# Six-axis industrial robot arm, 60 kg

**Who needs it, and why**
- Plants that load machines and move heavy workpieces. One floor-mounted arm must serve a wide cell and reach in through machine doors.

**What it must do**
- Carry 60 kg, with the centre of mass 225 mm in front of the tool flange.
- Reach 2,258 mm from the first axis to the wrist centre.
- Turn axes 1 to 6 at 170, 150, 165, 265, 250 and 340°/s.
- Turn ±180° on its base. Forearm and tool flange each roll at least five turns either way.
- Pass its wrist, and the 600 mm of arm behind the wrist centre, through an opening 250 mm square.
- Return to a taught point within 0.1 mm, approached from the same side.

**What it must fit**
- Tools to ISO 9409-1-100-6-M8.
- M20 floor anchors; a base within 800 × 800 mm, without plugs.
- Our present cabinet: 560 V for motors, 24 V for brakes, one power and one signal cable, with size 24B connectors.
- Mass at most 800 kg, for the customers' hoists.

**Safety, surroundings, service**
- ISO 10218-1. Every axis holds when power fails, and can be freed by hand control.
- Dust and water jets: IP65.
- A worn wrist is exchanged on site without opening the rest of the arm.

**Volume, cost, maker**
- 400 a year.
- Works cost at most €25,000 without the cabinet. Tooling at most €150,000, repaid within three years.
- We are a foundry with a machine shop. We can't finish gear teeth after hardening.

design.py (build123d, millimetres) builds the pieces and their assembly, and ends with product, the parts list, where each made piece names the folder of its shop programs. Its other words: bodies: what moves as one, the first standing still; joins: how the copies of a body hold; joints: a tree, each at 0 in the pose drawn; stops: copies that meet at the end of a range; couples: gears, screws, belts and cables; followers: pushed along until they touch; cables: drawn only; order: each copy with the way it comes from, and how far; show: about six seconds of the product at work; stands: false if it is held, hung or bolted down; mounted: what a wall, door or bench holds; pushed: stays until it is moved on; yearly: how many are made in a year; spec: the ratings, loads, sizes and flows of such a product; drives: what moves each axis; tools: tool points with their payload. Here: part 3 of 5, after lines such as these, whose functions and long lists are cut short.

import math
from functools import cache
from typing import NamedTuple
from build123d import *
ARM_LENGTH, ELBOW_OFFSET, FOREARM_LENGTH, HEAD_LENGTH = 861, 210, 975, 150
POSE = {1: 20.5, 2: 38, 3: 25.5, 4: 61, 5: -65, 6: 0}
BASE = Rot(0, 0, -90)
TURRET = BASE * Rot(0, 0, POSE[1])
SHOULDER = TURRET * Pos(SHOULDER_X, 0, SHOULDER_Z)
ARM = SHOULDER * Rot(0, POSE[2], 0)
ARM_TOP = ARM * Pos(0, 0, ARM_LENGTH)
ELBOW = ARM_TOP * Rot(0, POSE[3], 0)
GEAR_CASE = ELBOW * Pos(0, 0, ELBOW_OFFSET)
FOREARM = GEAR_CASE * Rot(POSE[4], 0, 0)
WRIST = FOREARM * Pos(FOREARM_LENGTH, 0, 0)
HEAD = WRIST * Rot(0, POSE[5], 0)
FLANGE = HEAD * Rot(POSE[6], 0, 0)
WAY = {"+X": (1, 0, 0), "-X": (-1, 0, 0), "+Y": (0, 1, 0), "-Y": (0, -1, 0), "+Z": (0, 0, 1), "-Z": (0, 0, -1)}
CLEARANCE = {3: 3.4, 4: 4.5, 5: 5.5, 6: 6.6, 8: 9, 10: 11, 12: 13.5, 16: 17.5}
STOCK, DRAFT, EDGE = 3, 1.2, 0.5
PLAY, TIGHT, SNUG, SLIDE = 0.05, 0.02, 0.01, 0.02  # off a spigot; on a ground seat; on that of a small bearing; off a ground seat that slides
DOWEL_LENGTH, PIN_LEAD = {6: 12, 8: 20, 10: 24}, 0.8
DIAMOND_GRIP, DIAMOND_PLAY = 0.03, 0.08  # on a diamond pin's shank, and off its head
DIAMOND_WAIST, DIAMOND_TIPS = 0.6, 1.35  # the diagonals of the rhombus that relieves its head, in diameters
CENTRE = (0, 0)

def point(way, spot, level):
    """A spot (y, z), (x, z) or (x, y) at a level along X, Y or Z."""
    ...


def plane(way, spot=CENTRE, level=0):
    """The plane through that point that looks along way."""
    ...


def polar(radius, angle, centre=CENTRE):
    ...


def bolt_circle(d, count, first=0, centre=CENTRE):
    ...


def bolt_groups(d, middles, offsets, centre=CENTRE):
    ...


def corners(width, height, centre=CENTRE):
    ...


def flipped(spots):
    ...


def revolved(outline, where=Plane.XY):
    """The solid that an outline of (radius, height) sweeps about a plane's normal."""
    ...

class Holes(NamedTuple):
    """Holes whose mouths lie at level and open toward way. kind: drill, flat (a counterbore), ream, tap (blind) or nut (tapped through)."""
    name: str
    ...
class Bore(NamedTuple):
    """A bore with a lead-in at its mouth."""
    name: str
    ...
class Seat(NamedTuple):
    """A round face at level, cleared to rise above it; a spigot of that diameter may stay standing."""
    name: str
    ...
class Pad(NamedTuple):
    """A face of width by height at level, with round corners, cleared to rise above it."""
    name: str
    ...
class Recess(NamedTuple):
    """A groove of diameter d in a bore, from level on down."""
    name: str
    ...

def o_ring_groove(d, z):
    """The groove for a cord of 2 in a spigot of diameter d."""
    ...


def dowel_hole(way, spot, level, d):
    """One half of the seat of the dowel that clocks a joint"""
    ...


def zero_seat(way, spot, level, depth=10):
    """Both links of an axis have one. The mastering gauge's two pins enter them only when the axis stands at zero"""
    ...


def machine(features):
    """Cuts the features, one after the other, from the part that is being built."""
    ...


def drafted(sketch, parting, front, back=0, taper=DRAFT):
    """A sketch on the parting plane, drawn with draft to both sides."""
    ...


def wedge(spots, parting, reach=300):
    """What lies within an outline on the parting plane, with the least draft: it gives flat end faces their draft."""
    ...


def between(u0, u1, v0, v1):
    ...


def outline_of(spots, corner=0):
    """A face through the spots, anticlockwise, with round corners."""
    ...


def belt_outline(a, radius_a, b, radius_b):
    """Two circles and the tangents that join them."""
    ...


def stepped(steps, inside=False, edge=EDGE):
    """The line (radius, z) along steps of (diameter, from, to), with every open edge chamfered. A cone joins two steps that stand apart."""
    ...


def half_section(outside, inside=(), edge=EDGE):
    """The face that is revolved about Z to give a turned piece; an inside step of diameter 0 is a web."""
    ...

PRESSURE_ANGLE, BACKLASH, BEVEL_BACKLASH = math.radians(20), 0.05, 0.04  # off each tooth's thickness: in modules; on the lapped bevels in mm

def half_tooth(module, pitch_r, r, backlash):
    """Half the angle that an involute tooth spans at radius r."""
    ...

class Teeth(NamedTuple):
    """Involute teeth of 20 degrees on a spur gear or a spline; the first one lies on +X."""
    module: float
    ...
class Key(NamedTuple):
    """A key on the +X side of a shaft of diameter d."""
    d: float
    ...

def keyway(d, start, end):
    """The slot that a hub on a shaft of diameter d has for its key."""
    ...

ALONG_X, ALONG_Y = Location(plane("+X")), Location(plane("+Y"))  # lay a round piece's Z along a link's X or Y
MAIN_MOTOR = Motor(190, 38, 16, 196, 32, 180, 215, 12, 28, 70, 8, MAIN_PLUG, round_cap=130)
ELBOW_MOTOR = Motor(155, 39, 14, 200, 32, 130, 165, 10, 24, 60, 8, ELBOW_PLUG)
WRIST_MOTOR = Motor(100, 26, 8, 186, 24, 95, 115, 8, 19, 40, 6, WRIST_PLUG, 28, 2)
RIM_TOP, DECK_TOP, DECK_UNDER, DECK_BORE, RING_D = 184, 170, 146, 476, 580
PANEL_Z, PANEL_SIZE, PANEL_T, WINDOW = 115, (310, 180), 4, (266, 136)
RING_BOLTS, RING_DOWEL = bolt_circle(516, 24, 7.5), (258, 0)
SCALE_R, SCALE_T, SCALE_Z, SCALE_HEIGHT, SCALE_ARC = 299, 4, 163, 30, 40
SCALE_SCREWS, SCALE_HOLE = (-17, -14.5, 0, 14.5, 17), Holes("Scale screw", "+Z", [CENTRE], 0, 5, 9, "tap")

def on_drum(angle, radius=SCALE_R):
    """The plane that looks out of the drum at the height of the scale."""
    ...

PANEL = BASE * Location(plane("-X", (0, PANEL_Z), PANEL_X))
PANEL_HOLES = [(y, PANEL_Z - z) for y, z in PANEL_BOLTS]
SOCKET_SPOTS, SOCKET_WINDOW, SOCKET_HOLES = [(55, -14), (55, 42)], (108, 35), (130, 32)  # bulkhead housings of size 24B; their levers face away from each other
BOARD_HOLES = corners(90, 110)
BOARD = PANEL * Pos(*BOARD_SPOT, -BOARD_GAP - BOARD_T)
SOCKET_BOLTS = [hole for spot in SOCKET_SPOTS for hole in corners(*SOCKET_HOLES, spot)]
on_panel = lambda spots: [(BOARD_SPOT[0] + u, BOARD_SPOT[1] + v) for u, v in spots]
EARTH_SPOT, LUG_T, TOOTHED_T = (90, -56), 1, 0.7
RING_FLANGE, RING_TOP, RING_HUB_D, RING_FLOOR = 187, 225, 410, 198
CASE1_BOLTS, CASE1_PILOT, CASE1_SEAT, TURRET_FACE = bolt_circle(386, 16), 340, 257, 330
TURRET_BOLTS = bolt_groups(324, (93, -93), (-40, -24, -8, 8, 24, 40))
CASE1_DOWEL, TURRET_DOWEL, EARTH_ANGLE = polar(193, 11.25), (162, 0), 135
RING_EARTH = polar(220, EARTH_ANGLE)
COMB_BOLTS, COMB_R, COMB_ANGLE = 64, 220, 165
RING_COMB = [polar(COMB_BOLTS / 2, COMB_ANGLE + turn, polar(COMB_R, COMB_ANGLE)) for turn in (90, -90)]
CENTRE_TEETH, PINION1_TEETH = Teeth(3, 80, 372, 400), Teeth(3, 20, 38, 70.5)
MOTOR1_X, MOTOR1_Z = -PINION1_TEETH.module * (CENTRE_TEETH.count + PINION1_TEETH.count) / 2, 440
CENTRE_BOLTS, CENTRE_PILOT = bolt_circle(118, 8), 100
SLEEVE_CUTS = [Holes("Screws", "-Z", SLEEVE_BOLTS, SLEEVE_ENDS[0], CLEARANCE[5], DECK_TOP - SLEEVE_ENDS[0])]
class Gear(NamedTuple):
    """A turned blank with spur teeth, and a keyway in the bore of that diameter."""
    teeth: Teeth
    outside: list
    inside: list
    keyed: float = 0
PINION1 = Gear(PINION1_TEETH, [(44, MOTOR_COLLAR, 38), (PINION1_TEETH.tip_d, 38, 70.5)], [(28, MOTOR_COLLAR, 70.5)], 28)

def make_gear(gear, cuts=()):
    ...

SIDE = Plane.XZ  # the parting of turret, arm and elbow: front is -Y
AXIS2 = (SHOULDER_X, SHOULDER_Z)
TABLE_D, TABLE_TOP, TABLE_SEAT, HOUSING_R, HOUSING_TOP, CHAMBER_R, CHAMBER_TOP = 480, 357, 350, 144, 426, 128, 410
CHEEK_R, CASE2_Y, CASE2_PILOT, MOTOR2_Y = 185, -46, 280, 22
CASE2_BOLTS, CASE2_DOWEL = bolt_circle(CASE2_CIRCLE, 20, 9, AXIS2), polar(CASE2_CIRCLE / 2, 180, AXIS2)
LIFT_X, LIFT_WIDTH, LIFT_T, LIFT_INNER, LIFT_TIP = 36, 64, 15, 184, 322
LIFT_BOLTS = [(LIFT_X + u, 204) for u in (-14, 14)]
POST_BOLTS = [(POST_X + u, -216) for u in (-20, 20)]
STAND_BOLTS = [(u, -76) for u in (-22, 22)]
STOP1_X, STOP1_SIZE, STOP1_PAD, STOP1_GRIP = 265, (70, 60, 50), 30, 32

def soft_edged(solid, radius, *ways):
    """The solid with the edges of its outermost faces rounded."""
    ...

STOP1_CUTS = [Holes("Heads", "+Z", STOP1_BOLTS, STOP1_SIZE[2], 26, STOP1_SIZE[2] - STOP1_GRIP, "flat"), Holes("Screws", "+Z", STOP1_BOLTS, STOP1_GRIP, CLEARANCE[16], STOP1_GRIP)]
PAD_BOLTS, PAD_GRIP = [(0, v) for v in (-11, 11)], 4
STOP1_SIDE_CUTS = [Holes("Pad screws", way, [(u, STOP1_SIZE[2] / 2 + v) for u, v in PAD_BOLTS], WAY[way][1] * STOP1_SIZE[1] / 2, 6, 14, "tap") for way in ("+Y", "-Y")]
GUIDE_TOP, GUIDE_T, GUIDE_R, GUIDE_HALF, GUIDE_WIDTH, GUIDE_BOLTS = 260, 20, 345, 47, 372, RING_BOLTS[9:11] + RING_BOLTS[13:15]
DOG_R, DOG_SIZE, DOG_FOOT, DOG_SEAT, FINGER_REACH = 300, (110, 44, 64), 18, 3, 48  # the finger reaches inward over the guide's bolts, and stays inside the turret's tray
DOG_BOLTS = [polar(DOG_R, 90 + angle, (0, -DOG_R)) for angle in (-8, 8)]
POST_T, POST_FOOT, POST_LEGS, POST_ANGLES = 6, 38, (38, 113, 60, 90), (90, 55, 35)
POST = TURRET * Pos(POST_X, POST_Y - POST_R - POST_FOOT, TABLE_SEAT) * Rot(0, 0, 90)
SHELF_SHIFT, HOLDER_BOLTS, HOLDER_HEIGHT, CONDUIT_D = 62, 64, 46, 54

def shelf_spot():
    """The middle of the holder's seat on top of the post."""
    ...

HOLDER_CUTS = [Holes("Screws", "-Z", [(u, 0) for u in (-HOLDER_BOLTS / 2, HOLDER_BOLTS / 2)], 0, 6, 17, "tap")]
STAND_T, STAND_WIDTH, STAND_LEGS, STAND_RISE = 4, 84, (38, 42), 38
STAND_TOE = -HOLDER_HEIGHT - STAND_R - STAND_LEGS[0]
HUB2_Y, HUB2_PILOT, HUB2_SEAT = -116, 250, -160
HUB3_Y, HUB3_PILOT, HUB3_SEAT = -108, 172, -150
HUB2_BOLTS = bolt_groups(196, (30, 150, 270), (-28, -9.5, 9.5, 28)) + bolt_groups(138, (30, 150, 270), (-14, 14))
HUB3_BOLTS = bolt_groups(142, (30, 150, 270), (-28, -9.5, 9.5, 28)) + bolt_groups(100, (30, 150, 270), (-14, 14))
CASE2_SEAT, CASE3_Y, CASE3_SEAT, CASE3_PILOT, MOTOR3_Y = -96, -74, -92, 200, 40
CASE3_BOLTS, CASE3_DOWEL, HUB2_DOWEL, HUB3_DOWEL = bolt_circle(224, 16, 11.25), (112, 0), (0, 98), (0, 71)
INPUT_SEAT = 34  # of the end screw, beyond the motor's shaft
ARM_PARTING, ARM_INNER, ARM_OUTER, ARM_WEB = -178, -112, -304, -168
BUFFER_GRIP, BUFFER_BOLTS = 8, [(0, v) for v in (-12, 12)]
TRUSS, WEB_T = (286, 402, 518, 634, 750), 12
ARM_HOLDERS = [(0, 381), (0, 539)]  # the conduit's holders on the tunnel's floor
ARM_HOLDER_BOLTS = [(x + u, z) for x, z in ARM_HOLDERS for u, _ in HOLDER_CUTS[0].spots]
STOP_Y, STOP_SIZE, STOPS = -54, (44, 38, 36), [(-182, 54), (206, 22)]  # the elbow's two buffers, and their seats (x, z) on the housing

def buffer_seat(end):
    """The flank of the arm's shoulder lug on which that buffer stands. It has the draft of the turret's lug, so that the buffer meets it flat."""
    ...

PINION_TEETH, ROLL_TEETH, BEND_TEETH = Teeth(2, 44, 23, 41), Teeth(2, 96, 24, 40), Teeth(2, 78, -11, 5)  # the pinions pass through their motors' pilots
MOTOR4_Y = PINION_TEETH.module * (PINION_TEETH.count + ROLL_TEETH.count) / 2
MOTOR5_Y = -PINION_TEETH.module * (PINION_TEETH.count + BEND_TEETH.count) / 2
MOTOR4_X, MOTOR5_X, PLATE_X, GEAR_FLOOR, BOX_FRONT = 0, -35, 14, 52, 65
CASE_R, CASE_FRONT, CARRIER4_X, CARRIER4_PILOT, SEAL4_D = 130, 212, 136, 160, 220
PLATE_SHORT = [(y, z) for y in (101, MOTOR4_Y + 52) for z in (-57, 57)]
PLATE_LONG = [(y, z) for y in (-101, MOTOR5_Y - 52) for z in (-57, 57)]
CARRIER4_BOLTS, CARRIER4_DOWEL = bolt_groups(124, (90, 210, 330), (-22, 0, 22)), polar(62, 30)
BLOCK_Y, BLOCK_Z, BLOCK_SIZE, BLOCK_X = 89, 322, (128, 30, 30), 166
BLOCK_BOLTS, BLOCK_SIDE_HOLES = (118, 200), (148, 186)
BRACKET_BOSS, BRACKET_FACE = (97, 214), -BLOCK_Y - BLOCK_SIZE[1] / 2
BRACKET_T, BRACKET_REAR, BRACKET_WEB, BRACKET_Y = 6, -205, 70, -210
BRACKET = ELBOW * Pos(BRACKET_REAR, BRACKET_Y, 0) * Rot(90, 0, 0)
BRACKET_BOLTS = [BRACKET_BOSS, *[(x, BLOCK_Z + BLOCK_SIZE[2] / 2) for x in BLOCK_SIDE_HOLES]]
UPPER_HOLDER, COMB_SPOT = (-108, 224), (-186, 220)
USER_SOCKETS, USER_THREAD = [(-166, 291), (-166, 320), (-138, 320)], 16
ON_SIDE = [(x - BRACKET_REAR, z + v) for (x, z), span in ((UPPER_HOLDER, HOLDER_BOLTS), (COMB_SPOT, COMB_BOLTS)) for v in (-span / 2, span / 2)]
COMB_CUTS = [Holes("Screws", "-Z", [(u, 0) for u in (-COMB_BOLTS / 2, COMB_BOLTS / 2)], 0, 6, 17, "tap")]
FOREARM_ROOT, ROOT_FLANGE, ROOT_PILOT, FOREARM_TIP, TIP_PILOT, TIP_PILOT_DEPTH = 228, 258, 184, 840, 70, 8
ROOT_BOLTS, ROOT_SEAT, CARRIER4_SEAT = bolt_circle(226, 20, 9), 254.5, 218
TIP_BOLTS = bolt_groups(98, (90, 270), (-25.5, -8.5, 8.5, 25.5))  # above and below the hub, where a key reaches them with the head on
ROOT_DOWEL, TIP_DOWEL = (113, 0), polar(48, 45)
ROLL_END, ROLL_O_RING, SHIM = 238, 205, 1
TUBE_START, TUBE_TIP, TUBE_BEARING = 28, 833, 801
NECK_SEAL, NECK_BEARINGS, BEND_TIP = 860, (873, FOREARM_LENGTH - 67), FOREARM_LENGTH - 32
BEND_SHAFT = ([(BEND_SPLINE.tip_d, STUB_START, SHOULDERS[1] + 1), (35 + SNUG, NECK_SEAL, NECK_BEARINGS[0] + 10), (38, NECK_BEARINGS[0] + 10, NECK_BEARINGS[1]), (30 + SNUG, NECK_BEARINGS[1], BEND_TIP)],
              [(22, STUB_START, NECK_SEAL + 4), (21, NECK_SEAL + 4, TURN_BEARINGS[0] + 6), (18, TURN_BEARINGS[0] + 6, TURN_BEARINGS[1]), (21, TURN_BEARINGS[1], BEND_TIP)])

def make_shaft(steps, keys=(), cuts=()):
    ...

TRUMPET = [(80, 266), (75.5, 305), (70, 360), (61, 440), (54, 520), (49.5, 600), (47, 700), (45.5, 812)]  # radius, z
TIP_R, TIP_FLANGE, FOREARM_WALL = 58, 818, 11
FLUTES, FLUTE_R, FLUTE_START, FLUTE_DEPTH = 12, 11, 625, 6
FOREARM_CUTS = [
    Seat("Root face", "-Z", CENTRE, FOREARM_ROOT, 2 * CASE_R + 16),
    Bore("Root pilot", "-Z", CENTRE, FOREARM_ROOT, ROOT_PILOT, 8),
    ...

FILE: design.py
@cache
def forearm_outside():
    with BuildPart() as part:
        with BuildSketch(Plane.XZ):
            with BuildLine():
                Polyline((0, ROOT_SEAT), (94, ROOT_SEAT), (93, 262.5), (91, 264), (84, 265), TRUMPET[0])
                Spline(*TRUMPET)
                Polyline(TRUMPET[-1], (50, TIP_FLANGE - 3), (TIP_R - 3, TIP_FLANGE), (TIP_R, TIP_FLANGE + 3), (TIP_R, FOREARM_TIP + 12), (0, FOREARM_TIP + 12), (0, ROOT_SEAT))
            make_face()
        revolve(axis=Axis.Z)
        add(wedge(between(-200, 200, 0, FOREARM_TIP + 7.5), SIDE), mode=Mode.INTERSECT)
        add(revolved([(0, 200), (CASE_R + 1, 200), (CASE_R + 1, ROOT_FLANGE - 4), (CASE_R - 9, ROOT_FLANGE + 6), (0, ROOT_FLANGE + 6)]) & wedge(between(-200, 200, FOREARM_ROOT - 5, ROOT_FLANGE + 1), SIDE))
        # flutes between the ribs: they run out toward the root and end round at the flange
        deep, shallow = Vector(TRUMPET[-1][0] - FLUTE_DEPTH + FLUTE_R - 2, 0, TIP_FLANGE - 14), Vector(49 + FLUTE_R, 0, FLUTE_START)
        flute = Plane(deep, z_dir=shallow - deep) * Solid.make_cylinder(FLUTE_R, (shallow - deep).length + 20).fuse(Solid.make_sphere(FLUTE_R, angle1=-90, angle2=0))
        with PolarLocations(0, FLUTES, 360 / FLUTES / 2):
            add(flute, mode=Mode.SUBTRACT)
    return part.part


@cache
def forearm_room():
    inner = [(r - FOREARM_WALL, z) for r, z in TRUMPET[:-2]] + [(32, 700), (29, 772)]
    with BuildPart() as part:
        with BuildSketch(Plane.XZ):
            with BuildLine():
                Polyline((0, 160), (inner[0][0], 162), inner[0])
                Spline(*inner)
                Polyline(inner[-1], (20, TUBE_BEARING - 6), (20, 900), (0, 901), (0, 160))
            make_face()
        revolve(axis=Axis.Z)
    return part.part


def make_forearm():
    with BuildPart() as part:
        add(forearm_outside())
        add(forearm_room(), mode=Mode.SUBTRACT)
        machine(FOREARM_CUTS)
    return part.part


# ---------------------------------------------------------------- wrist body, about the wrist centre
WRIST_REAR, WRIST_RIM, WRIST_SEAT = FOREARM_TIP - FOREARM_LENGTH, -118, -121  # rim and screw heads stay clear of the head at both ends of its swing
HUB_R, HUB_SIDES, HUB_BORE, NECK_BORE, NECK_BEARING = 40, (-39.5, 31), 55, 55, 13
HUB_SEAL, WRIST_SEAL, DRUM_LUG = (56, 70, 6), (35, 62, 5), 76  # the second seal stands at the neck and at the trunnion
TRUNNION_BEARING = HUB_SIDES[0] + WRIST_SEAL[2]
NECK_SEAT, NECK_SHOULDER = NECK_SEAL + WRIST_SEAL[2] - FOREARM_LENGTH, NECK_BEARINGS[1] + NECK_BEARING - FOREARM_LENGTH
NECK_GROOVE = Recess("Circlip groove", "-X", CENTRE, NECK_BEARINGS[0] - SHIM - 2.15 - FOREARM_LENGTH, 58, 2.15)  # DIN 472
DRUM_R, DRUM_SIDES, COVER_D, CASE5_D, CASE5_Y, COVER_Y = 70, (66, 104), 131, 106, 86, 94
CASE5_BOLTS, CARRIER5_BOLTS, CASE5_DOWEL, CARRIER5_DOWEL = bolt_circle(118, 16, 11.25), bolt_circle(70, 12, 15), (-59, 0), (35, 0)
CARRIER5_D, CARRIER5_Y, CARRIER5_SEAT = 86, 48, 85

WRIST_CUTS = [
    Seat("Joint face", "-X", CENTRE, WRIST_REAR, 2 * TIP_R + 10),
    Bore("Pilot", "-X", CENTRE, WRIST_REAR, TIP_PILOT, TIP_PILOT_DEPTH),
    Bore("Neck seal seat", "-X", CENTRE, WRIST_REAR + TIP_PILOT_DEPTH, WRIST_SEAL[1], NECK_SEAT - WRIST_REAR - TIP_PILOT_DEPTH),
    Bore("Bearing seat", "-X", CENTRE, NECK_SEAT, NECK_BORE, NECK_SHOULDER - NECK_SEAT),
    Bore("Pinion way", "-X", CENTRE, NECK_SHOULDER, 46, 39, 0),
    NECK_GROOVE,
    Holes("Wrist screws", "-X", TIP_BOLTS, WRIST_REAR, CLEARANCE[8], WRIST_SEAT - WRIST_REAR + 2),
    Holes("Screw ways", "+X", TIP_BOLTS, HUB_R / 2, 15, HUB_R / 2 - WRIST_SEAT, "flat"),
    Seat("Drum face", "+Y", CENTRE, DRUM_SIDES[1], 2 * DRUM_R + 50),
    Bore("Cover seat", "+Y", CENTRE, DRUM_SIDES[1], COVER_D, DRUM_SIDES[1] - CASE5_Y),
    Bore("Reducer pilot", "+Y", CENTRE, CASE5_Y, CASE5_D, CASE5_Y - 49),
    Seat("Hub face", "+Y", CENTRE, HUB_SIDES[1], 2 * HUB_R + 6),
    Bore("Seal seat", "+Y", CENTRE, HUB_SIDES[1], *HUB_SEAL[1:], 0.5),
    Bore("Wheel way", "+Y", CENTRE, HUB_SIDES[1] - HUB_SEAL[2], 57, 17, 0),
    Holes("Cover screws", "+Y", CASE5_BOLTS, CASE5_Y, 5, 14, "tap"),
    Seat("Far hub face", "-Y", CENTRE, HUB_SIDES[0], 2 * HUB_R + 6),
    Bore("Far seal seat", "-Y", CENTRE, HUB_SIDES[0], *WRIST_SEAL[1:], 0.5),
    Bore("Far bearing seat", "-Y", CENTRE, TRUNNION_BEARING, HUB_BORE, 10, 0.5),
    dowel_hole("-X", TIP_DOWEL, WRIST_REAR, 6),
    dowel_hole("+Y", CASE5_DOWEL, CASE5_Y, 6),
    zero_seat("+X", (92, 0), DRUM_LUG, 8),
]
# Each of the wrist's gear rooms holds fluid grease, and has two plugs: one to fill it
HUB_PLUGS = [Holes("Grease plug", way, [(0, 16)], WAY[way][2] * (HUB_R - 0.5), 8, 12, "nut", 1) for way in ("+Z", "-Z")]


@cache
def wrist_outside():
    with BuildPart() as part:
        add(revolved([(0, WRIST_REAR - 9), (TIP_R, WRIST_REAR - 9), (TIP_R, WRIST_RIM), (TIP_R - 1.5, WRIST_RIM + 1.5), (44, -104), (36, -78), (33, -56), (33, 0), (0, 0)], plane("+X")))
        add(wedge(between(WRIST_REAR - 4, 20, -90, 90), Plane.XY), mode=Mode.INTERSECT)
        for side in (1, -1):  # pockets for the screws
            pocket = drafted(outline_of(corners(50, 52, (WRIST_RIM + 26.5, 0)), 8), Plane.XY.offset(side * 62), 26 * (side < 0), 26 * (side > 0), 2)
            add(pocket, mode=Mode.SUBTRACT)
        ribs = Solid.extrude(SIDE.offset(40) * outline_of([(-118, -48), (-104, -46), (-34, -24), (-34, 24), (-104, 46), (-118, 48)]), (0, 80, 0))
        add([ribs & wedge(between(-130, -25, y - 4, y + 4), Plane.XY, 60) for y in (-28.5, 28.5)])  # the pockets' sides run on to the hub
        add(revolved(between(0, HUB_R, -50, 50), plane("+Y")) & wedge(between(-90, 90, HUB_SIDES[0] - STOCK, HUB_SIDES[1] + STOCK), Plane.XY))
        add(soft_edged(drafted(outline_of([(-119, 18), (-56, 18), (-54, 73), (-82, 73), (-84, 62), (-99, 60), (-101, 36), (-119, 32)], 5), Plane.XY, 28, 28, 2), 3, "+Z", "-Z"))
        drum = revolved([(0, DRUM_SIDES[0] - 6), (DRUM_R - 10, DRUM_SIDES[0] - 6), (DRUM_R, DRUM_SIDES[0] + 4), (DRUM_R, 120), (0, 120)], plane("+Y"))
        add(drum & wedge(between(-90, 90, DRUM_SIDES[0] - 1, DRUM_SIDES[1] + 4), Plane.XY))
        add(drafted(outline_of([(-89, DRUM_SIDES[0] + 1), (-52, DRUM_SIDES[0] + 1), (-52, DRUM_SIDES[1] + 2.5), (-89, DRUM_SIDES[1] + 2.5)], 3), Plane.XY, 50, 50)
            & Solid.extrude(plane("+Y", CENTRE, 60) * outline_of([(-84, -17), (-55, -39), (-55, 39), (-84, 17), (-85, 0)], 5), (0, 60, 0)))
        add(drafted(outline_of(between(DRUM_R - 6, DRUM_LUG, 80, DRUM_SIDES[1] + STOCK), 2), Plane.XY, 13, 13))  # the lug of the zero seat
    return part.part


@cache
def wrist_room():
    with BuildPart() as part:
        add(revolved([(0, -66), (24.5, -65), (24.5, HUB_SIDES[1] + 1), (48, HUB_SIDES[1] + 2), (50.5, HUB_SIDES[1] + 6), (50.5, CASE5_Y + 3), (63, CASE5_Y + 3.5), (63, 140), (0, 142)], plane("+Y")))
        add(revolved([(0, -171), (24.5, -170), (24.5, -60), (20.5, -57), (20.5, 0), (0, 0)], plane("+X")))
    return part.part


def make_wrist_body():
    with BuildPart() as part:
        add(wrist_outside())
        add(wrist_room(), mode=Mode.SUBTRACT)
        machine(WRIST_CUTS + HUB_PLUGS)
    return part.part


COVER_SEAT, COVER_TOP, OIL5 = 99, 106, [polar(34, angle) for angle in (70, 160)]
WRIST_COVER = [(COVER_D - 0.2, COVER_Y, COVER_TOP)], [(92, COVER_Y, COVER_SEAT), (0, COVER_SEAT, COVER_TOP)]
WRIST_COVER_CUTS = [
    Holes("Heads", "+Z", CASE5_BOLTS, COVER_TOP, 10, COVER_TOP - COVER_SEAT, "flat"),
    Holes("Screws", "+Z", CASE5_BOLTS, COVER_SEAT, CLEARANCE[5], COVER_SEAT - COVER_Y),
    Holes("Oil filler and drain", "+Z", OIL5, COVER_TOP, 8, COVER_TOP - COVER_SEAT, "nut"),
]


def make_wrist_cover():
    with BuildPart() as part:
        revolve(half_section(*WRIST_COVER), Axis.Z)
        machine(WRIST_COVER_CUTS)
    return part.part


def make_reducer5_case():
    with BuildPart() as part:
        revolve(half_section([(CASE5_D - PLAY, 52, CASE5_Y), (COVER_D - 1, CASE5_Y, COVER_Y)], [(CARRIER5_D + 0.2, 52, COVER_Y)]), Axis.Z)
        machine([o_ring_groove(CASE5_D, CASE5_Y - 10), Holes("Screws", "+Z", CASE5_BOLTS, COVER_Y, CLEARANCE[5], COVER_Y - CASE5_Y), dowel_hole("-Z", CASE5_DOWEL, CASE5_Y, 6)])
    return part.part


def make_reducer5_carrier():
    """Its nose reaches into the hub, and the hub's seal runs on it."""
    with BuildPart() as part:
        revolve(half_section([(HUB_SEAL[0], 24, CARRIER5_Y), (CARRIER5_D - PLAY, CARRIER5_Y, COVER_Y - 1)], [(38, 24, 43), (30.2, 43, COVER_Y - 1)]), Axis.Z)
        machine([Holes("Heads", "+Z", CARRIER5_BOLTS, COVER_Y - 1, 11, COVER_Y - 1 - CARRIER5_SEAT, "flat"), Holes("Screws", "+Z", CARRIER5_BOLTS, CARRIER5_SEAT, CLEARANCE[6], CARRIER5_SEAT - CARRIER5_Y),
                 dowel_hole("-Z", CARRIER5_DOWEL, CARRIER5_Y, 6)])
    return part.part


class Bevel(NamedTuple):
    """A straight bevel gear with its apex at the origin and its hub toward +Z. The last step of its bore has the keyway. A shim behind the hub sets its play."""
    count: int
    mate: int
    face: float
    hub: float
    inside: list

    @property
    def front(self):
        return self.inside[0][1]

    @property
    def end(self):
        return self.inside[-1][2]


BEVEL_MODULE = 1.5
BEND_PINION = Bevel(28, 35, 8, 42, [(19.5, 21, 31.5), (30, 31.5, 53)])  # its seat and keyway end behind the teeth
BEND_WHEEL, MITRE = Bevel(35, 28, 8, 35, [(19, 19.5, 41)]), Bevel(20, 20, 6, 18, [(10, 12, 25)])
BEND_KEY = Key(19, 22, 40)

SET_SCREW = 5, 6  # opposite the key; it locks the pinion against its shim
SET_SCREW_HOLE = Holes("Set screw", "-X", [(0, 44)], -BEND_PINION.hub / 2, SET_SCREW[0], SET_SCREW[1] + 0.5, "nut")
INPUT5_CUTS = [Holes("End screw", "-Z", [CENTRE], BEND_WHEEL.front + 0.5, 6, 16, "tap")]


def make_reducer5_input():
    return make_shaft(([(19 + TIGHT, BEND_WHEEL.front + 0.5, BEND_WHEEL.end + SHIM), (30, BEND_WHEEL.end + SHIM, COVER_Y - 2)], []), [BEND_KEY], INPUT5_CUTS)


def make_bevel(b, cuts=()):
    """The teeth have the form of a spur gear's that is as large as the back cone, and the first one lies on +X."""
    m, lean = BEVEL_MODULE, math.atan2(b.count, b.mate)
    cone, pitch_line = m * math.hypot(b.count, b.mate) / 2, Vector(math.sin(lean), 0, math.cos(lean))
    toe, back_r = 1 - b.face / cone, cone * math.tan(lean)
    at = lambda height, share=1: (share * (cone * math.sin(lean) + height * math.cos(lean)), share * (cone * math.cos(lean) - height * math.sin(lean)))

    def flank(height, side):
        r, z = at(height)
        spot = Vector(*polar(r, side * (180 / b.count - half_tooth(m, back_r, back_r + height, BEVEL_BACKLASH) / math.cos(lean))), z)
        return spot * cone / spot.dot(pitch_line)

    (low, *left), (far_low, *right) = ([flank(m * height, side) for height in (-1.25, -0.8, 0, 1.15)] for side in (1, -1))
    gap = Wire([Edge.make_line(low, left[0]), Edge.make_three_point_arc(*left), Edge.make_line(left[2], right[2]), Edge.make_three_point_arc(*right[::-1]), Edge.make_line(right[0], far_low), Edge.make_line(far_low, low)])
    heel, inner = at(-1.6 * m), at(-1.6 * m, toe)
    blank = [(min(inner[0], at(0, toe)[0] - 1.5), b.front), at(m, toe), at(m), heel, (b.hub / 2, heel[1] + 3 * (b.hub / 2 > heel[0])), (b.hub / 2, b.end)]
    with BuildPart() as part:
        add(revolved([*blank, *stepped(b.inside, True, 0.3)[::-1]]))
        with PolarLocations(0, b.count, 180 / b.count):
            add(Solid.make_loft([gap.scale(share, about=(0, 0, 0)) for share in (toe - 0.1, 1.04)], ruled=True), mode=Mode.SUBTRACT)
        add(keyway(*b.inside[-1]), mode=Mode.SUBTRACT)
        machine(cuts)
    return part.part


# ---------------------------------------------------------------- wrist head
SPUR_TEETH = Teeth(1, 38, -72, -62)
IDLER_X, LAY_X = SPUR_TEETH.module * SPUR_TEETH.count, 2 * SPUR_TEETH.module * SPUR_TEETH.count
CHEEK_SIDES, GEAR_SIDE, GEAR_SEAT, LID_Y, LID_TOP = (34, 50), -42, -51, -66, -96
HEAD_R, HEAD_FRONT, CASE6_X, CASE6_D, CASE6_PILOT, OUTPUT_X, OUTPUT_D = 65, 133, 120, 120, 90, 133, 80
CARTRIDGE_D, CARTRIDGE_BOLTS = 40, bolt_circle(49, 4, 45)
CARTRIDGE_SPOTS = [(x + u, v) for x in (0, LAY_X) for u, v in CARTRIDGE_BOLTS]
LID_RADII, LID_SEAT = (52, 42), -78
LID_BOLTS = [(x, side * z) for x, z in ((-29, 29), (30, 39), (85, 33)) for side in (1, -1)]
CASE6_BOLTS, CASE6_SEAT, FLANGE_BOLTS, FLANGE_SEAT = bolt_circle(106, 12, 15), 127, bolt_groups(66, (30, 150, 270), (-28, 0, 28)), 137.5
CASE6_DOWEL, FLANGE_DOWEL, HEAD_LUG = (-53, 0), (0, 33), 63
FLANGE_COLLAR = (90, 128, 136)  # it centres the flange on the reducer
HEAD_PLUGS = Holes("Grease plugs", "+Y", [(LAY_X + 3, z) for z in (-12, 12)], CHEEK_SIDES[1] + STOCK - 0.5, 8, 10, "tap", 1)

HEAD_CUTS = [
    Seat("Cheek face", "+Y", CENTRE, CHEEK_SIDES[1], CASE5_D + 4),
    Bore("Carrier pilot", "+Y", CENTRE, CHEEK_SIDES[1], CARRIER5_D, CHEEK_SIDES[1] - CARRIER5_Y, 0.5),
    Bore("Bevel way", "+Y", CENTRE, CARRIER5_Y, 58, 16, 0),
    Holes("Carrier screws", "+Y", CARRIER5_BOLTS, CARRIER5_Y, 6, CARRIER5_Y - CHEEK_SIDES[0] + 1, "nut"),
    Pad("Lid face", "-Y", (34, 0), LID_Y, 200, 130),
    Pad("Gear room", "-Y", (IDLER_X, 0), GEAR_SEAT, LAY_X + 60, 60, GEAR_SEAT - LID_Y + 1, 29.9),
    Bore("Trunnion seat", "-Y", CENTRE, GEAR_SEAT, CARTRIDGE_D, 14),
    Bore("Cartridge seat", "-Y", (LAY_X, 0), GEAR_SEAT, CARTRIDGE_D, 69),
    Holes("Idler pin", "-Y", [(IDLER_X, 0)], GEAR_SEAT, 10, 13, "ream"),
    Holes("Trunnion screws", "-Y", CARTRIDGE_BOLTS, GEAR_SEAT, 4, GEAR_SIDE - GEAR_SEAT + 0.5, "nut"),
    Holes("Cartridge screws", "-Y", CARTRIDGE_SPOTS[4:], GEAR_SEAT, 4, 12, "tap"),
    Holes("Lid screws", "-Y", LID_BOLTS, LID_Y, 4, 10, "tap"),
    Seat("Front face", "+X", CENTRE, HEAD_FRONT, 2 * HEAD_R + 10),
    Bore("Reducer seat", "+X", CENTRE, HEAD_FRONT, CASE6_D, HEAD_FRONT - CASE6_X),
    Bore("Reducer pilot", "+X", CENTRE, CASE6_X, CASE6_PILOT, 15),
    Bore("Bevel room", "+X", CENTRE, CASE6_X - 15, 36, 25, 0),
    Holes("Reducer screws", "+X", CASE6_BOLTS, CASE6_X, 5, 11, "tap"),
    HEAD_PLUGS,
    HEAD_PLUGS._replace(name="Grease ways", d=5, depth=36, kind="drill"),
    dowel_hole("+Y", CARRIER5_DOWEL, CARRIER5_Y, 6),
    dowel_hole("+X", CASE6_DOWEL, CASE6_X, 6),
    zero_seat("+Y", (97, -34), HEAD_LUG - 0.5),  # of axis 5
    zero_seat("+Y", (CASE6_X - 7, 0), HEAD_R, 8),  # of axis 6
]


def lid_outline(grow=0):
    return belt_outline(CENTRE, LID_RADII[0] + grow, (LAY_X, 0), LID_RADII[1] + grow)


@cache
def head_casting():
    with BuildSketch() as cheek:
        Circle(50)
        Polygon((0, -26), (58, -26), (108, -40), (108, 40), (58, 26), (0, 26), align=None)
        fillet([v for v in cheek.vertices() if 35 < v.X < 50], 10)
    bar = outline_of([(48, -8), (58, -22), (84, -37), (108, -50), (108, 50), (84, 37), (58, 22), (48, 8), (47.5, 0)], 4)
    plan = lambda *sides: wedge(between(*sides), Plane.XY, 80)
    with BuildPart() as part:
        add(Solid.extrude(SIDE.offset(-20) * cheek.sketch.faces()[0], (0, 40, 0)) & plan(-70, 107, CHEEK_SIDES[0], CHEEK_SIDES[1] + STOCK))
        add(Solid.extrude(SIDE.offset(30) * lid_outline(), (0, -50, 0)) & plan(-70, 130, LID_Y - STOCK, GEAR_SIDE))
        add(Solid.extrude(SIDE.offset(50) * bar, (0, 100, 0)) & plan(30, 106, -45, 45))
        add(revolved([(0, 66), (30, 67), (44, 86), (HEAD_R - 4, 103), (HEAD_R, 109), (HEAD_R, 145), (0, 145)], plane("+X")) & plan(0, HEAD_FRONT + 3.5, -90, 90))
        add(drafted(outline_of(between(87, 107, 30, HEAD_LUG), 3), Plane.XY, 0, 44))  # the lug of axis 5's zero seat
    return part.part


def make_wrist_head():
    with BuildPart() as part:
        add(head_casting())
        machine(HEAD_CUTS)
    return part.part


LID_PARTING = SIDE.offset(-LID_Y - STOCK)
LID_PLUGS = Holes("Grease plugs", "-Y", [CENTRE, (LAY_X, 0)], LID_TOP, 8, 7, "nut")
LID_CUTS = [
    Pad("Joint face", "+Y", (34, 0), LID_Y, 200, 130),
    Holes("Screws", "+Y", LID_BOLTS, LID_Y, CLEARANCE[4], LID_Y - LID_SEAT + 2),
    Holes("Heads", "-Y", LID_BOLTS, LID_TOP, 8, LID_SEAT - LID_TOP, "flat"),
    LID_PLUGS,
]


def lid_outside():
    return soft_edged(drafted(lid_outline(), LID_PARTING, LID_Y + STOCK - LID_TOP, taper=2), 16, "-Y")


def lid_room():
    return soft_edged(drafted(belt_outline(CENTRE, 34, (LAY_X, 0), 28), LID_PARTING, LID_Y + STOCK - LID_TOP - 7, 15, 3), 8, "-Y")


def make_gear_lid():
    with BuildPart() as part:
        add(lid_outside())
        add(lid_room(), mode=Mode.SUBTRACT)
        machine(LID_CUTS)
    return part.part


# Reducer 5 alone holds the head along axis 5: the trunnion slides in its bearing, and its shoulder stays clear of seal and bearing.
TRUNNION_TIP = TRUNNION_BEARING + 10
CARTRIDGE = ([(58, -57, GEAR_SEAT), (CARTRIDGE_D - PLAY, GEAR_SEAT, HUB_SIDES[0] - 1.5), (WRIST_SEAL[0] - SLIDE, HUB_SIDES[0] - 1.5, TRUNNION_TIP - 3), (33, TRUNNION_TIP - 1, TRUNNION_TIP)],
             [(24, -57, -51), (20, -51, -32), (24, -32, TRUNNION_TIP)])
CARTRIDGE_CUTS = [Holes("Screws", "-Z", CARTRIDGE_BOLTS, -57, CLEARANCE[4], 6)]
CROSS_SHAFT = [(10 + TIGHT, -72, -62), (12 + SNUG, -62, -51), (15, -51, -32), (12 + SNUG, -32, -26.5), (10 + TIGHT, -26.5, -13)], []
SPUR_KEY, CROSS_KEY = Key(10, -71, -63), Key(10, -24, -14)
SPUR = Gear(SPUR_TEETH, [(SPUR_TEETH.tip_d, -72, -62)], [(10, -72, -62)], 10)
IDLER = Gear(SPUR_TEETH, [(SPUR_TEETH.tip_d, -72, -62)], [(24, -72, -64), (21, -64, -62)])
IDLER_PIN = [(12 + SNUG, -70, -64), (15, -64, GEAR_SEAT), (10 + 2 * TIGHT, GEAR_SEAT, GEAR_SIDE - 0.5)], []


def make_cartridge():
    with BuildPart() as part:
        revolve(half_section(*CARTRIDGE), Axis.Z)
        machine(CARTRIDGE_CUTS)
    return part.part


def make_cross_shaft():
    return make_shaft(CROSS_SHAFT, (SPUR_KEY, CROSS_KEY))


def make_head_gear():
    return make_gear(SPUR)


def make_idler_gear():
    return make_gear(IDLER)


def make_idler_pin():
    return make_shaft(IDLER_PIN)


def make_reducer6_case():
    with BuildPart() as part:
        revolve(half_section([(CASE6_PILOT - PLAY, 106, CASE6_X), (CASE6_D - 0.4, CASE6_X, HEAD_FRONT)], [(14.2, 106, 109), (OUTPUT_D + 0.2, 109, FLANGE_COLLAR[1] - 1), (FLANGE_COLLAR[0] + 2, FLANGE_COLLAR[1] - 1, HEAD_FRONT)]), Axis.Z)
        machine([o_ring_groove(CASE6_PILOT, 114), Holes("Heads", "+Z", CASE6_BOLTS, HEAD_FRONT, 10, HEAD_FRONT - CASE6_SEAT, "flat"), Holes("Screws", "+Z", CASE6_BOLTS, CASE6_SEAT, CLEARANCE[5], CASE6_SEAT - CASE6_X),
                 dowel_hole("-Z", CASE6_DOWEL, CASE6_X, 6)])
    return part.part


OUTPUT6_CUTS = [Holes("Flange screws", "+Z", FLANGE_BOLTS, OUTPUT_X, 6, 13, "tap"), dowel_hole("+Z", FLANGE_DOWEL, OUTPUT_X, 6)]


def make_reducer6_output():
    with BuildPart() as part:
        revolve(half_section([(OUTPUT_D - PLAY, 110, OUTPUT_X)], [(50.2, 110, 121), (0, 121, OUTPUT_X)]), Axis.Z)
        machine(OUTPUT6_CUTS)
    return part.part


# No anvil reaches behind reducer 6's input, so its mitre slides on over the key, and an end screw draws it against its shim.
INPUT6_TIP, INPUT6_SHOULDER = LAY_X + MITRE.front + 1, LAY_X + MITRE.end + SHIM
INPUT6_CUTS = [Holes("End screw", "-Z", [CENTRE], INPUT6_TIP, 3, 9, "tap")]


def make_reducer6_input():
    with BuildPart() as part:
        revolve(half_section([(10 - SNUG, INPUT6_TIP, INPUT6_SHOULDER), (14, INPUT6_SHOULDER, 111), (50, 111, 120)]), Axis.Z)
        add(Key(10, LAY_X - CROSS_KEY.end, LAY_X - CROSS_KEY.start).solid(), mode=Mode.SUBTRACT)
        machine(INPUT6_CUTS)
    return part.part


# The face is that of ISO 9409-1-100-6-M8: 125 h8 outside, a recess of 63 H7 by 6, six M8 and a pin hole of 8 H7 on a circle of 100. The flange's own screws lie below the recess's floor.
TOOL_RECESS = (63, HEAD_LENGTH - 6, HEAD_LENGTH)
TOOL_FLANGE = [FLANGE_COLLAR, (125, FLANGE_COLLAR[2], HEAD_LENGTH)], [(OUTPUT_D, FLANGE_COLLAR[1], OUTPUT_X), (0, OUTPUT_X, 139), (40, 139, TOOL_RECESS[1]), TOOL_RECESS]
FLANGE_EDGE = 1
TOOL_FLANGE_CUTS = [
    Holes("Heads", "+Z", FLANGE_BOLTS, HEAD_LENGTH, 11, HEAD_LENGTH - FLANGE_SEAT, "flat"),
    Holes("Screws", "+Z", FLANGE_BOLTS, FLANGE_SEAT, CLEARANCE[6], FLANGE_SEAT - OUTPUT_X),
    Holes("Tool screws", "+Z", bolt_circle(100, 6, 5), HEAD_LENGTH, 8, 14, "nut"),
    Holes("Tool pin", "+Z", [polar(50, -85)], HEAD_LENGTH, 8, 14, "ream"),
    dowel_hole("-Z", FLANGE_DOWEL, OUTPUT_X, 6),
    zero_seat("+X", (0, HEAD_LENGTH - 7), 62.5, 5),
]


def make_tool_flange():
    with BuildPart() as part:
        revolve(half_section(*TOOL_FLANGE, FLANGE_EDGE), Axis.Z)
        machine(TOOL_FLANGE_CUTS)
    return part.part


# ---------------------------------------------------------------- standard parts
def make_screw(d, length):
    """ISO 4762."""
    head = {3: 5.5, 4: 7, 5: 8.5, 6: 10, 8: 13, 10: 16, 12: 18, 16: 24}[d]
    with BuildPart() as part:
        tip = min(0.6, 0.12 * d)
        add(revolved([(0, -length), (d / 2 - tip, -length), (d / 2, tip - length), (d / 2, 0), (head / 2, 0), (head / 2, 0.9 * d), (head / 2 - 0.09 * d, d), (0, d)]))
        with BuildSketch(Plane.XY.offset(d)):
            RegularPolygon({3: 2.5, 4: 3, 5: 4, 6: 5, 8: 6, 10: 8, 12: 10, 16: 14}[d] / 2, 6, major_radius=False)
        extrude(amount=-0.55 * d, mode=Mode.SUBTRACT)
    return part.part


def make_ring(bore, outside, width, edge=0):
    """A washer, bush, seal or dowel, on z = 0."""
    with BuildPart() as part:
        revolve(half_section([(outside, 0, width)], [(bore, 0, width)] if bore else [], edge), Axis.Z)
    return part.part


def pin_steps(d):
    half = DOWEL_LENGTH[d] / 2
    return [(d + DIAMOND_GRIP, -half, 0), (d - DIAMOND_PLAY, 0, half)]


def diamond_outline(d):
    u, v = DIAMOND_WAIST * d / 2, DIAMOND_TIPS * d / 2
    return outline_of([(u, 0), (0, v), (-u, 0), (0, -v)])


def make_diamond_pin(d):
    """Its round shank is pressed in below z = 0. Its head is relieved to two lands, which locate along Y and leave 0.2 each way along X."""
    with BuildPart() as part:
        revolve(half_section(pin_steps(d), edge=PIN_LEAD), Axis.Z)
        with BuildSketch():
            Rectangle(d, d)
            add(diamond_outline(d), mode=Mode.SUBTRACT)
        extrude(amount=DOWEL_LENGTH[d] / 2, mode=Mode.SUBTRACT)
    return part.part


def raceway(bore, outside, width, gap=0):
    """The line between a bearing's inner ring and its balls, from one face to the other."""
    r, deep = (bore + 0.32 * (outside - bore)) / 2 + gap, 0.07 * (outside - bore)
    return [(r, 0.3), (r, 0.25 * width + gap), (r - deep, 0.35 * width + gap), (r - deep, 0.65 * width - gap), (r, 0.75 * width - gap), (r, width - 0.3)]


def make_inner_ring(bore, outside, width):
    race = raceway(bore, outside, width)
    with BuildPart() as part:
        add(revolved([(bore / 2, 0), (race[0][0], 0), *race[1:-1], (race[0][0], width), (bore / 2, width)]))
    return part.part


def make_outer_ring(bore, outside, width):
    """With the balls and the seals, and with the play that it has in an H7 seat."""
    seal, r = (outside - 0.32 * (outside - bore)) / 2, (outside - 0.03) / 2
    with BuildPart() as part:
        add(revolved([(seal, 0.3), (seal, 0), (r, 0), (r, width), (seal, width), (seal, width - 0.3), *raceway(bore, outside, width, 0.05)[::-1]]))
    return part.part


def make_lip_seal(bore, outside, width):
    """Its lip and its open side, which faces the oil, are toward +Z."""
    a, b, t = bore / 2, outside / 2, min(2, (outside - bore) / 8)
    with BuildPart() as part:
        add(revolved([(a + 0.75 * t, 0), (b, 0), (b, width), (b - t, width), (b - t, t), (a + 1.25 * t, t), (a + 1.25 * t, width - t / 2), (a + t / 2, width - t / 2), (a, width - t), (a + 0.75 * t, t)]))
    return part.part


def make_o_ring(bore):
    with BuildPart() as part:
        Torus(bore / 2 + 1, 1)
    return part.part


def make_oil_plug(d):
    with BuildPart() as part:
        revolve(half_section([(d, -min(0.75 * d, 10), 0), (d + 5, 0, 3)]), Axis.Z)
        with BuildSketch(Plane.XY.offset(3)):
            RegularPolygon(d / 4, 6, major_radius=False)
        extrude(amount=-5, mode=Mode.SUBTRACT)
    return part.part


def make_set_screw(d, length):
    """ISO 4026; the headless plugs have the same form."""
    with BuildPart() as part:
        add(revolved([(0, -length), (d / 2 - 0.6, -length), (d / 2, 0.6 - length), (d / 2, 0), (0, 0)]))
        with BuildSketch():
            RegularPolygon(d / 4, 6, major_radius=False)
        extrude(amount=-0.39 * length, mode=Mode.SUBTRACT)
    return part.part


def make_nut(d, flats, height):
    with BuildPart() as part:
        with BuildSketch():
            RegularPolygon(flats / 2, 6, major_radius=False)
            Circle(d / 2, mode=Mode.SUBTRACT)
        extrude(amount=height)
    return part.part


def make_key(key):
    with BuildPart() as part:
        add(key.solid())
    return part.part


# ---------------------------------------------------------------- where the pieces lie
def on(frame, way, spot=CENTRE, level=0):
    return frame * Location(plane(way, spot, level))


MOTORS = {1: on(TURRET, "-Z", (MOTOR1_X, 0), MOTOR1_Z), 2: on(TURRET, "-Y", AXIS2, MOTOR2_Y), 3: on(ELBOW, "-Y", CENTRE, MOTOR3_Y),
          4: on(GEAR_CASE, "+X", (MOTOR4_Y, 0), MOTOR4_X), 5: on(GEAR_CASE, "+X", (MOTOR5_Y, 0), MOTOR5_X), 6: on(GEAR_CASE, "+X", CENTRE, MOTOR5_X)}
MOTOR_TYPES = {1: MAIN_MOTOR, 2: MAIN_MOTOR, 3: ELBOW_MOTOR, 4: WRIST_MOTOR, 5: WRIST_MOTOR, 6: WRIST_MOTOR}
INNER_TURN = POSE[4] - POSE[5] + 180 / MITRE.count  # the inner shaft's mitre meshes with the cross shaft's
# The upper arm swings up under motor 5, so that motor's sockets face the harness bracket
STATORS = {n: place * Rot(0, 0, {2: 180, 3: 180, 5: 180}.get(n, -90)) for n, place in MOTORS.items()}
ROTORS = {n: place * Rot(0, 0, {1: 180 / PINION1_TEETH.count, 4: 180 / PINION_TEETH.count, 5: 180 / PINION_TEETH.count, 6: INNER_TURN}.get(n, 0)) for n, place in MOTORS.items()}
PLUGS = {n: [STATORS[n] * Location(mouth) for mouth, _ in m.sockets()] for n, m in MOTOR_TYPES.items()}
SHAFTS, SHOULDER_Y, ELBOW_Y = GEAR_CASE * ALONG_X, SHOULDER * ALONG_Y, ELBOW * ALONG_Y
CROSS, LAY, IDLE = (on(HEAD, "+Y", (x, 0)) for x in (0, LAY_X, IDLER_X))
WHEEL5, OUT6 = WRIST * ALONG_Y, HEAD * ALONG_X
INNER, INPUT5, INPUT6 = SHAFTS * Rot(0, 0, INNER_TURN), WHEEL5 * Rot(0, 0, -POSE[4] * BEND_PINION.count / BEND_WHEEL.count), OUT6 * Rot(0, 0, 180 / MITRE.count)
TURNED_OVER = Rot(180, 0, 0)
SHELF = POST * Pos(*shelf_spot())
UPPER_CLAMPS = [BRACKET * Pos(x - BRACKET_REAR, z, BRACKET_T) * Rot(0, 0, 90) for x, z in (UPPER_HOLDER, COMB_SPOT)]
STAND = TURRET * Pos(0, STAND_TOE, MOTOR1_Z) * Rot(0, 0, 90)
LOWER_CLAMP = on(TURRET, "+Y", (0, MOTOR1_Z + STAND_RISE), -HOLDER_HEIGHT)
BASE_CLAMP = BASE * Rot(0, 0, COMB_ANGLE) * Pos(COMB_R, 0, DECK_TOP) * Rot(0, 180, 0) * Rot(0, 0, -90)  # its Y points to the axis
ARM_CLAMPS = [on(ARM, "-Y", spot, ARM_WEB) for spot in ARM_HOLDERS]
SOCKETS = [PANEL * Pos(*spot, PANEL_T) * Rot(0, 0, turn) for spot, turn in zip(SOCKET_SPOTS, (180, 0))]
EARTHS = [PANEL * Pos(*EARTH_SPOT) * TURNED_OVER, BASE * Pos(*RING_EARTH, DECK_TOP) * Rot(0, 0, EARTH_ANGLE - 90) * TURNED_OVER]  # the toothed washers bite into bare metal
EARTH_LUGS = [EARTHS[0] * Pos(0, 0, TOOTHED_T), EARTHS[0] * Pos(0, 0, TOOTHED_T + LUG_T) * Rot(0, 0, 180), EARTHS[1] * Pos(0, 0, TOOTHED_T)]
STOP1 = on(TURRET, "-Z", (STOP1_X, 0), TURRET_FACE)
STOP1_PADS = [on(STOP1, f.way, (0, STOP1_SIZE[2] / 2), f.level) for f in STOP1_SIDE_CUTS]
DOG = BASE * Pos(-DOG_R, 0, GUIDE_TOP) * Rot(0, 0, 90)
BUFFERS = [ARM * buffer_seat(end) for end in (0, 1)]
WRIST_APEX = SHAFTS * Pos(0, 0, FOREARM_LENGTH) * TURNED_OVER
SET_SCREW_PLACE = on(WRIST_APEX, "-X", *SET_SCREW_HOLE.spots, -BEND_SHAFT[0][-1][0] / 2 - SET_SCREW[1])
MITRES = [INNER * Pos(0, 0, FOREARM_LENGTH) * TURNED_OVER, CROSS * TURNED_OVER, LAY * TURNED_OVER, INPUT6 * Pos(0, 0, LAY_X)]
USER_PLACES = [on(ELBOW, "+X", spot, BRACKET_WEB + BRACKET_T) for spot in USER_SOCKETS]
WASHER_T, END_WASHER_T, PLAIN_WASHER_T = 2, 1.5, 1.6


class Screws(NamedTuple):
    """A set of socket cap screws: the body that they belong to, and the places of their heads."""
    d: int
    length: float
    body: str
    places: list


def heads(frame, way, spots, level):
    return [on(frame, way, spot, level) for spot in spots]


def motor_heads(*axes):
    return [place for n in axes for place in heads(MOTORS[n], "-Z", MOTOR_TYPES[n].bolts(), -MOTOR_TYPES[n].flange)]


def drilled(frame, *features):
    return [place for f in features for place in heads(frame, f.way, f.spots, f.level)]


# Screws are of class 12.9 in iron and steel. Where thread or head is in aluminium they are of class 8.8, but for the wrist screws, which are 10.9.
# Each is tightened to its class's torque, and set with a thread locker that also seals; the earth screws are set dry.
SCREWS = {
    "Ring bolt": Screws(16, 40, "base", heads(BASE, "+Z", [spot for spot in RING_BOLTS if spot not in GUIDE_BOLTS], RING_FLANGE)),
    "Guide bolt": Screws(16, 110, "base", heads(BASE, "+Z", GUIDE_BOLTS, GUIDE_TOP)),
    "Dog screw": Screws(12, 35, "stop dog", heads(DOG, "+Z", DOG_BOLTS, DOG_SEAT)),
    "Base clamp screw": Screws(6, 30, "base", heads(BASE, "+Z", RING_COMB, RING_FLANGE)),
    "Reducer 1 bolt": Screws(12, 50, "base", heads(BASE, "+Z", CASE1_BOLTS, CASE1_SEAT)),
    "Scale screw": Screws(5, 10, "base", [BASE * Location(on_drum(angle, SCALE_R + SCALE_T)) for angle in SCALE_SCREWS if angle]),
    "Bush screw": Screws(5, 14, "base", [BASE * Location(on_drum(0, SCALE_R + SCALE_T + 4))]),
    "Panel screw": Screws(6, 12, "base", heads(PANEL, "+Z", PANEL_HOLES, PANEL_T)),
    "Socket screw": Screws(4, 8, "base", heads(PANEL, "+Z", SOCKET_BOLTS, PANEL_T + 4)),
    "Earth screw": Screws(6, 16, "base", heads(PANEL, "+Z", [EARTH_SPOT], PANEL_T)),
    "Ring earth screw": Screws(6, 10, "base", [EARTH_LUGS[2] * Pos(0, 0, LUG_T)]),
    "Sleeve screw": Screws(5, 16, "base", drilled(BASE, *SLEEVE_CUTS)),
    "Spacer screw": Screws(3, 10, "base", heads(PANEL, "+Z", on_panel(BOARD_HOLES), PANEL_T)),
    "Board screw": Screws(3, 10, "base", heads(BOARD, "-Z", BOARD_HOLES, 0)),
    "Centre gear screw": Screws(8, 25, "centre gear", heads(TURRET, "+Z", CENTRE_BOLTS, 386)),
    "Turret bolt": Screws(16, 40, "turret", heads(TURRET, "+Z", TURRET_BOLTS, TABLE_SEAT)),
    "Motor 1 screw": Screws(12, 30, "turret", motor_heads(1)),
    "Motor 2 screw": Screws(12, 30, "turret", motor_heads(2)),
    "Pinion 1 screw": Screws(8, 20, "rotor 1", heads(ROTORS[1], "+Z", [CENTRE], PINION1.outside[-1][2] + WASHER_T)),
    "Input 2 screw": Screws(8, 50, "rotor 2", heads(ROTORS[2], "+Z", [CENTRE], MAIN_MOTOR.shaft_length + INPUT_SEAT)),
    "Input 3 screw": Screws(8, 50, "rotor 3", heads(ROTORS[3], "+Z", [CENTRE], ELBOW_MOTOR.shaft_length + INPUT_SEAT)),
    "Stand screw": Screws(8, 16, "turret", heads(TURRET, "+Z", STAND_BOLTS, MOTOR1_Z + STAND_T)),
    "Lower clamp screw": Screws(6, 16, "turret", heads(LOWER_CLAMP, "-Z", COMB_CUTS[0].spots, -STAND_T)),
    "Reducer 2 bolt": Screws(12, 70, "turret", heads(TURRET, "-Y", CASE2_BOLTS, CASE2_SEAT)),
    "Lug screw": Screws(12, 30, "turret", heads(TURRET, "+Z", LIFT_BOLTS + flipped(LIFT_BOLTS), TABLE_SEAT + LIFT_T)),
    "Stop screw": Screws(16, 55, "turret", drilled(STOP1, STOP1_CUTS[1])),
    "Pad screw": Screws(6, 16, "turret", [place for pad in STOP1_PADS for place in heads(pad, "+Z", PAD_BOLTS, PAD_GRIP)]),
    "Post screw": Screws(8, 20, "turret", heads(TURRET, "+Z", POST_BOLTS, TABLE_SEAT + POST_T)),
    "Holder screw": Screws(6, 20, "turret", heads(SHELF, "-Z", HOLDER_CUTS[0].spots, -POST_T)),
    "Shoulder bolt": Screws(16, 70, "upper arm", heads(ARM, "-Y", HUB2_BOLTS, HUB2_SEAT)),
    "Elbow bolt": Screws(12, 60, "upper arm", heads(ARM_TOP, "-Y", HUB3_BOLTS, HUB3_SEAT)),
    "Shoulder buffer screw": Screws(8, 20, "upper arm", [place for buffer in BUFFERS for place in heads(buffer, "+Z", BUFFER_BOLTS, BUFFER_GRIP)]),
    "Arm holder screw": Screws(6, 25, "upper arm", heads(ARM, "+Y", ARM_HOLDER_BOLTS, ARM_WEB + WEB_T)),
    "Reducer 3 bolt": Screws(10, 35, "elbow", heads(ELBOW, "-Y", CASE3_BOLTS, CASE3_SEAT)),
    "Motor 3 screw": Screws(10, 30, "elbow", motor_heads(3)),
    "Reducer 4 bolt": Screws(10, 100, "elbow", heads(GEAR_CASE, "+X", CARRIER4_BOLTS, CARRIER4_SEAT)),
    "Wrist motor screw": Screws(8, 20, "elbow", motor_heads(4, 5, 6)),
    "Pinion 4 screw": Screws(6, 16, "rotor 4", heads(ROTORS[4], "+Z", [CENTRE], PINION_TEETH.end + WASHER_T)),
    "Pinion 5 screw": Screws(6, 16, "rotor 5", heads(ROTORS[5], "+Z", [CENTRE], PINION_TEETH.end + WASHER_T)),
    "Long plate screw": Screws(6, 65, "elbow", heads(GEAR_CASE, "-X", PLATE_LONG, MOTOR5_X - PLAIN_WASHER_T)),
    "Short plate screw": Screws(6, 30, "elbow", heads(GEAR_CASE, "-X", PLATE_SHORT, MOTOR4_X - PLAIN_WASHER_T)),
    "Block screw": Screws(8, 30, "elbow", heads(ELBOW, "+Z", [(x, side * BLOCK_Y) for x in BLOCK_BOLTS for side in (1, -1)], BLOCK_Z + BLOCK_SIZE[2] - 12)),

    "Bracket screw": Screws(8, 20, "elbow", heads(ELBOW, "-Y", BRACKET_BOLTS, BRACKET_FACE - BRACKET_T)),
    "Clamp screw": Screws(6, 20, "elbow", heads(BRACKET, "-Z", ON_SIDE, 0)),
    "Elbow buffer screw": Screws(8, 25, "elbow", [on(ELBOW, "-Z", (x, STOP_Y), z - 10) for x, z in STOPS]),
    "Forearm screw": Screws(8, 40, "forearm", heads(FOREARM, "+X", ROOT_BOLTS, ROOT_SEAT + PLAIN_WASHER_T)),
    "Wrist screw": Screws(8, 30, "forearm", heads(WRIST, "+X", TIP_BOLTS, WRIST_SEAT)),
    "Cover screw": Screws(5, 25, "forearm", heads(WRIST, "+Y", CASE5_BOLTS, COVER_SEAT)),
    "Mitre screw": Screws(3, 10, "inner shaft", heads(MITRES[0], "-Z", [CENTRE], MITRE.front - END_WASHER_T)),
    "Input 6 screw": Screws(3, 10, "turn input", heads(MITRES[3], "-Z", [CENTRE], MITRE.front - END_WASHER_T)),
    "Bend wheel screw": Screws(6, 16, "bend input", heads(INPUT5, "-Z", [CENTRE], BEND_WHEEL.front - WASHER_T)),
    "Reducer 5 screw": Screws(6, 50, "head", heads(HEAD, "+Y", CARRIER5_BOLTS, CARRIER5_SEAT)),
    "Trunnion screw": Screws(4, 14, "head", heads(HEAD, "-Y", CARTRIDGE_SPOTS, CARTRIDGE[0][0][1])),
    "Lid screw": Screws(4, 20, "head", heads(HEAD, "-Y", LID_BOLTS, LID_SEAT)),
    "Reducer 6 screw": Screws(5, 16, "head", heads(HEAD, "+X", CASE6_BOLTS, CASE6_SEAT)),
    "Flange screw": Screws(6, 16, "flange", heads(FLANGE, "+X", FLANGE_BOLTS, FLANGE_SEAT)),
}


WASHERS = {"Forearm washer": ("Forearm screw",), "Plate washer": ("Long plate screw", "Short plate screw")}  # under heads on cast aluminium


def radial(frame, way, spot, level, centre=CENTRE):
    """A place on a joint's face whose X points away from the joint's pilot."""
    return frame * Location(Plane(point(way, spot, level), x_dir=Vector(point(way, spot, 0)) - Vector(point(way, centre, 0)), z_dir=WAY[way]))
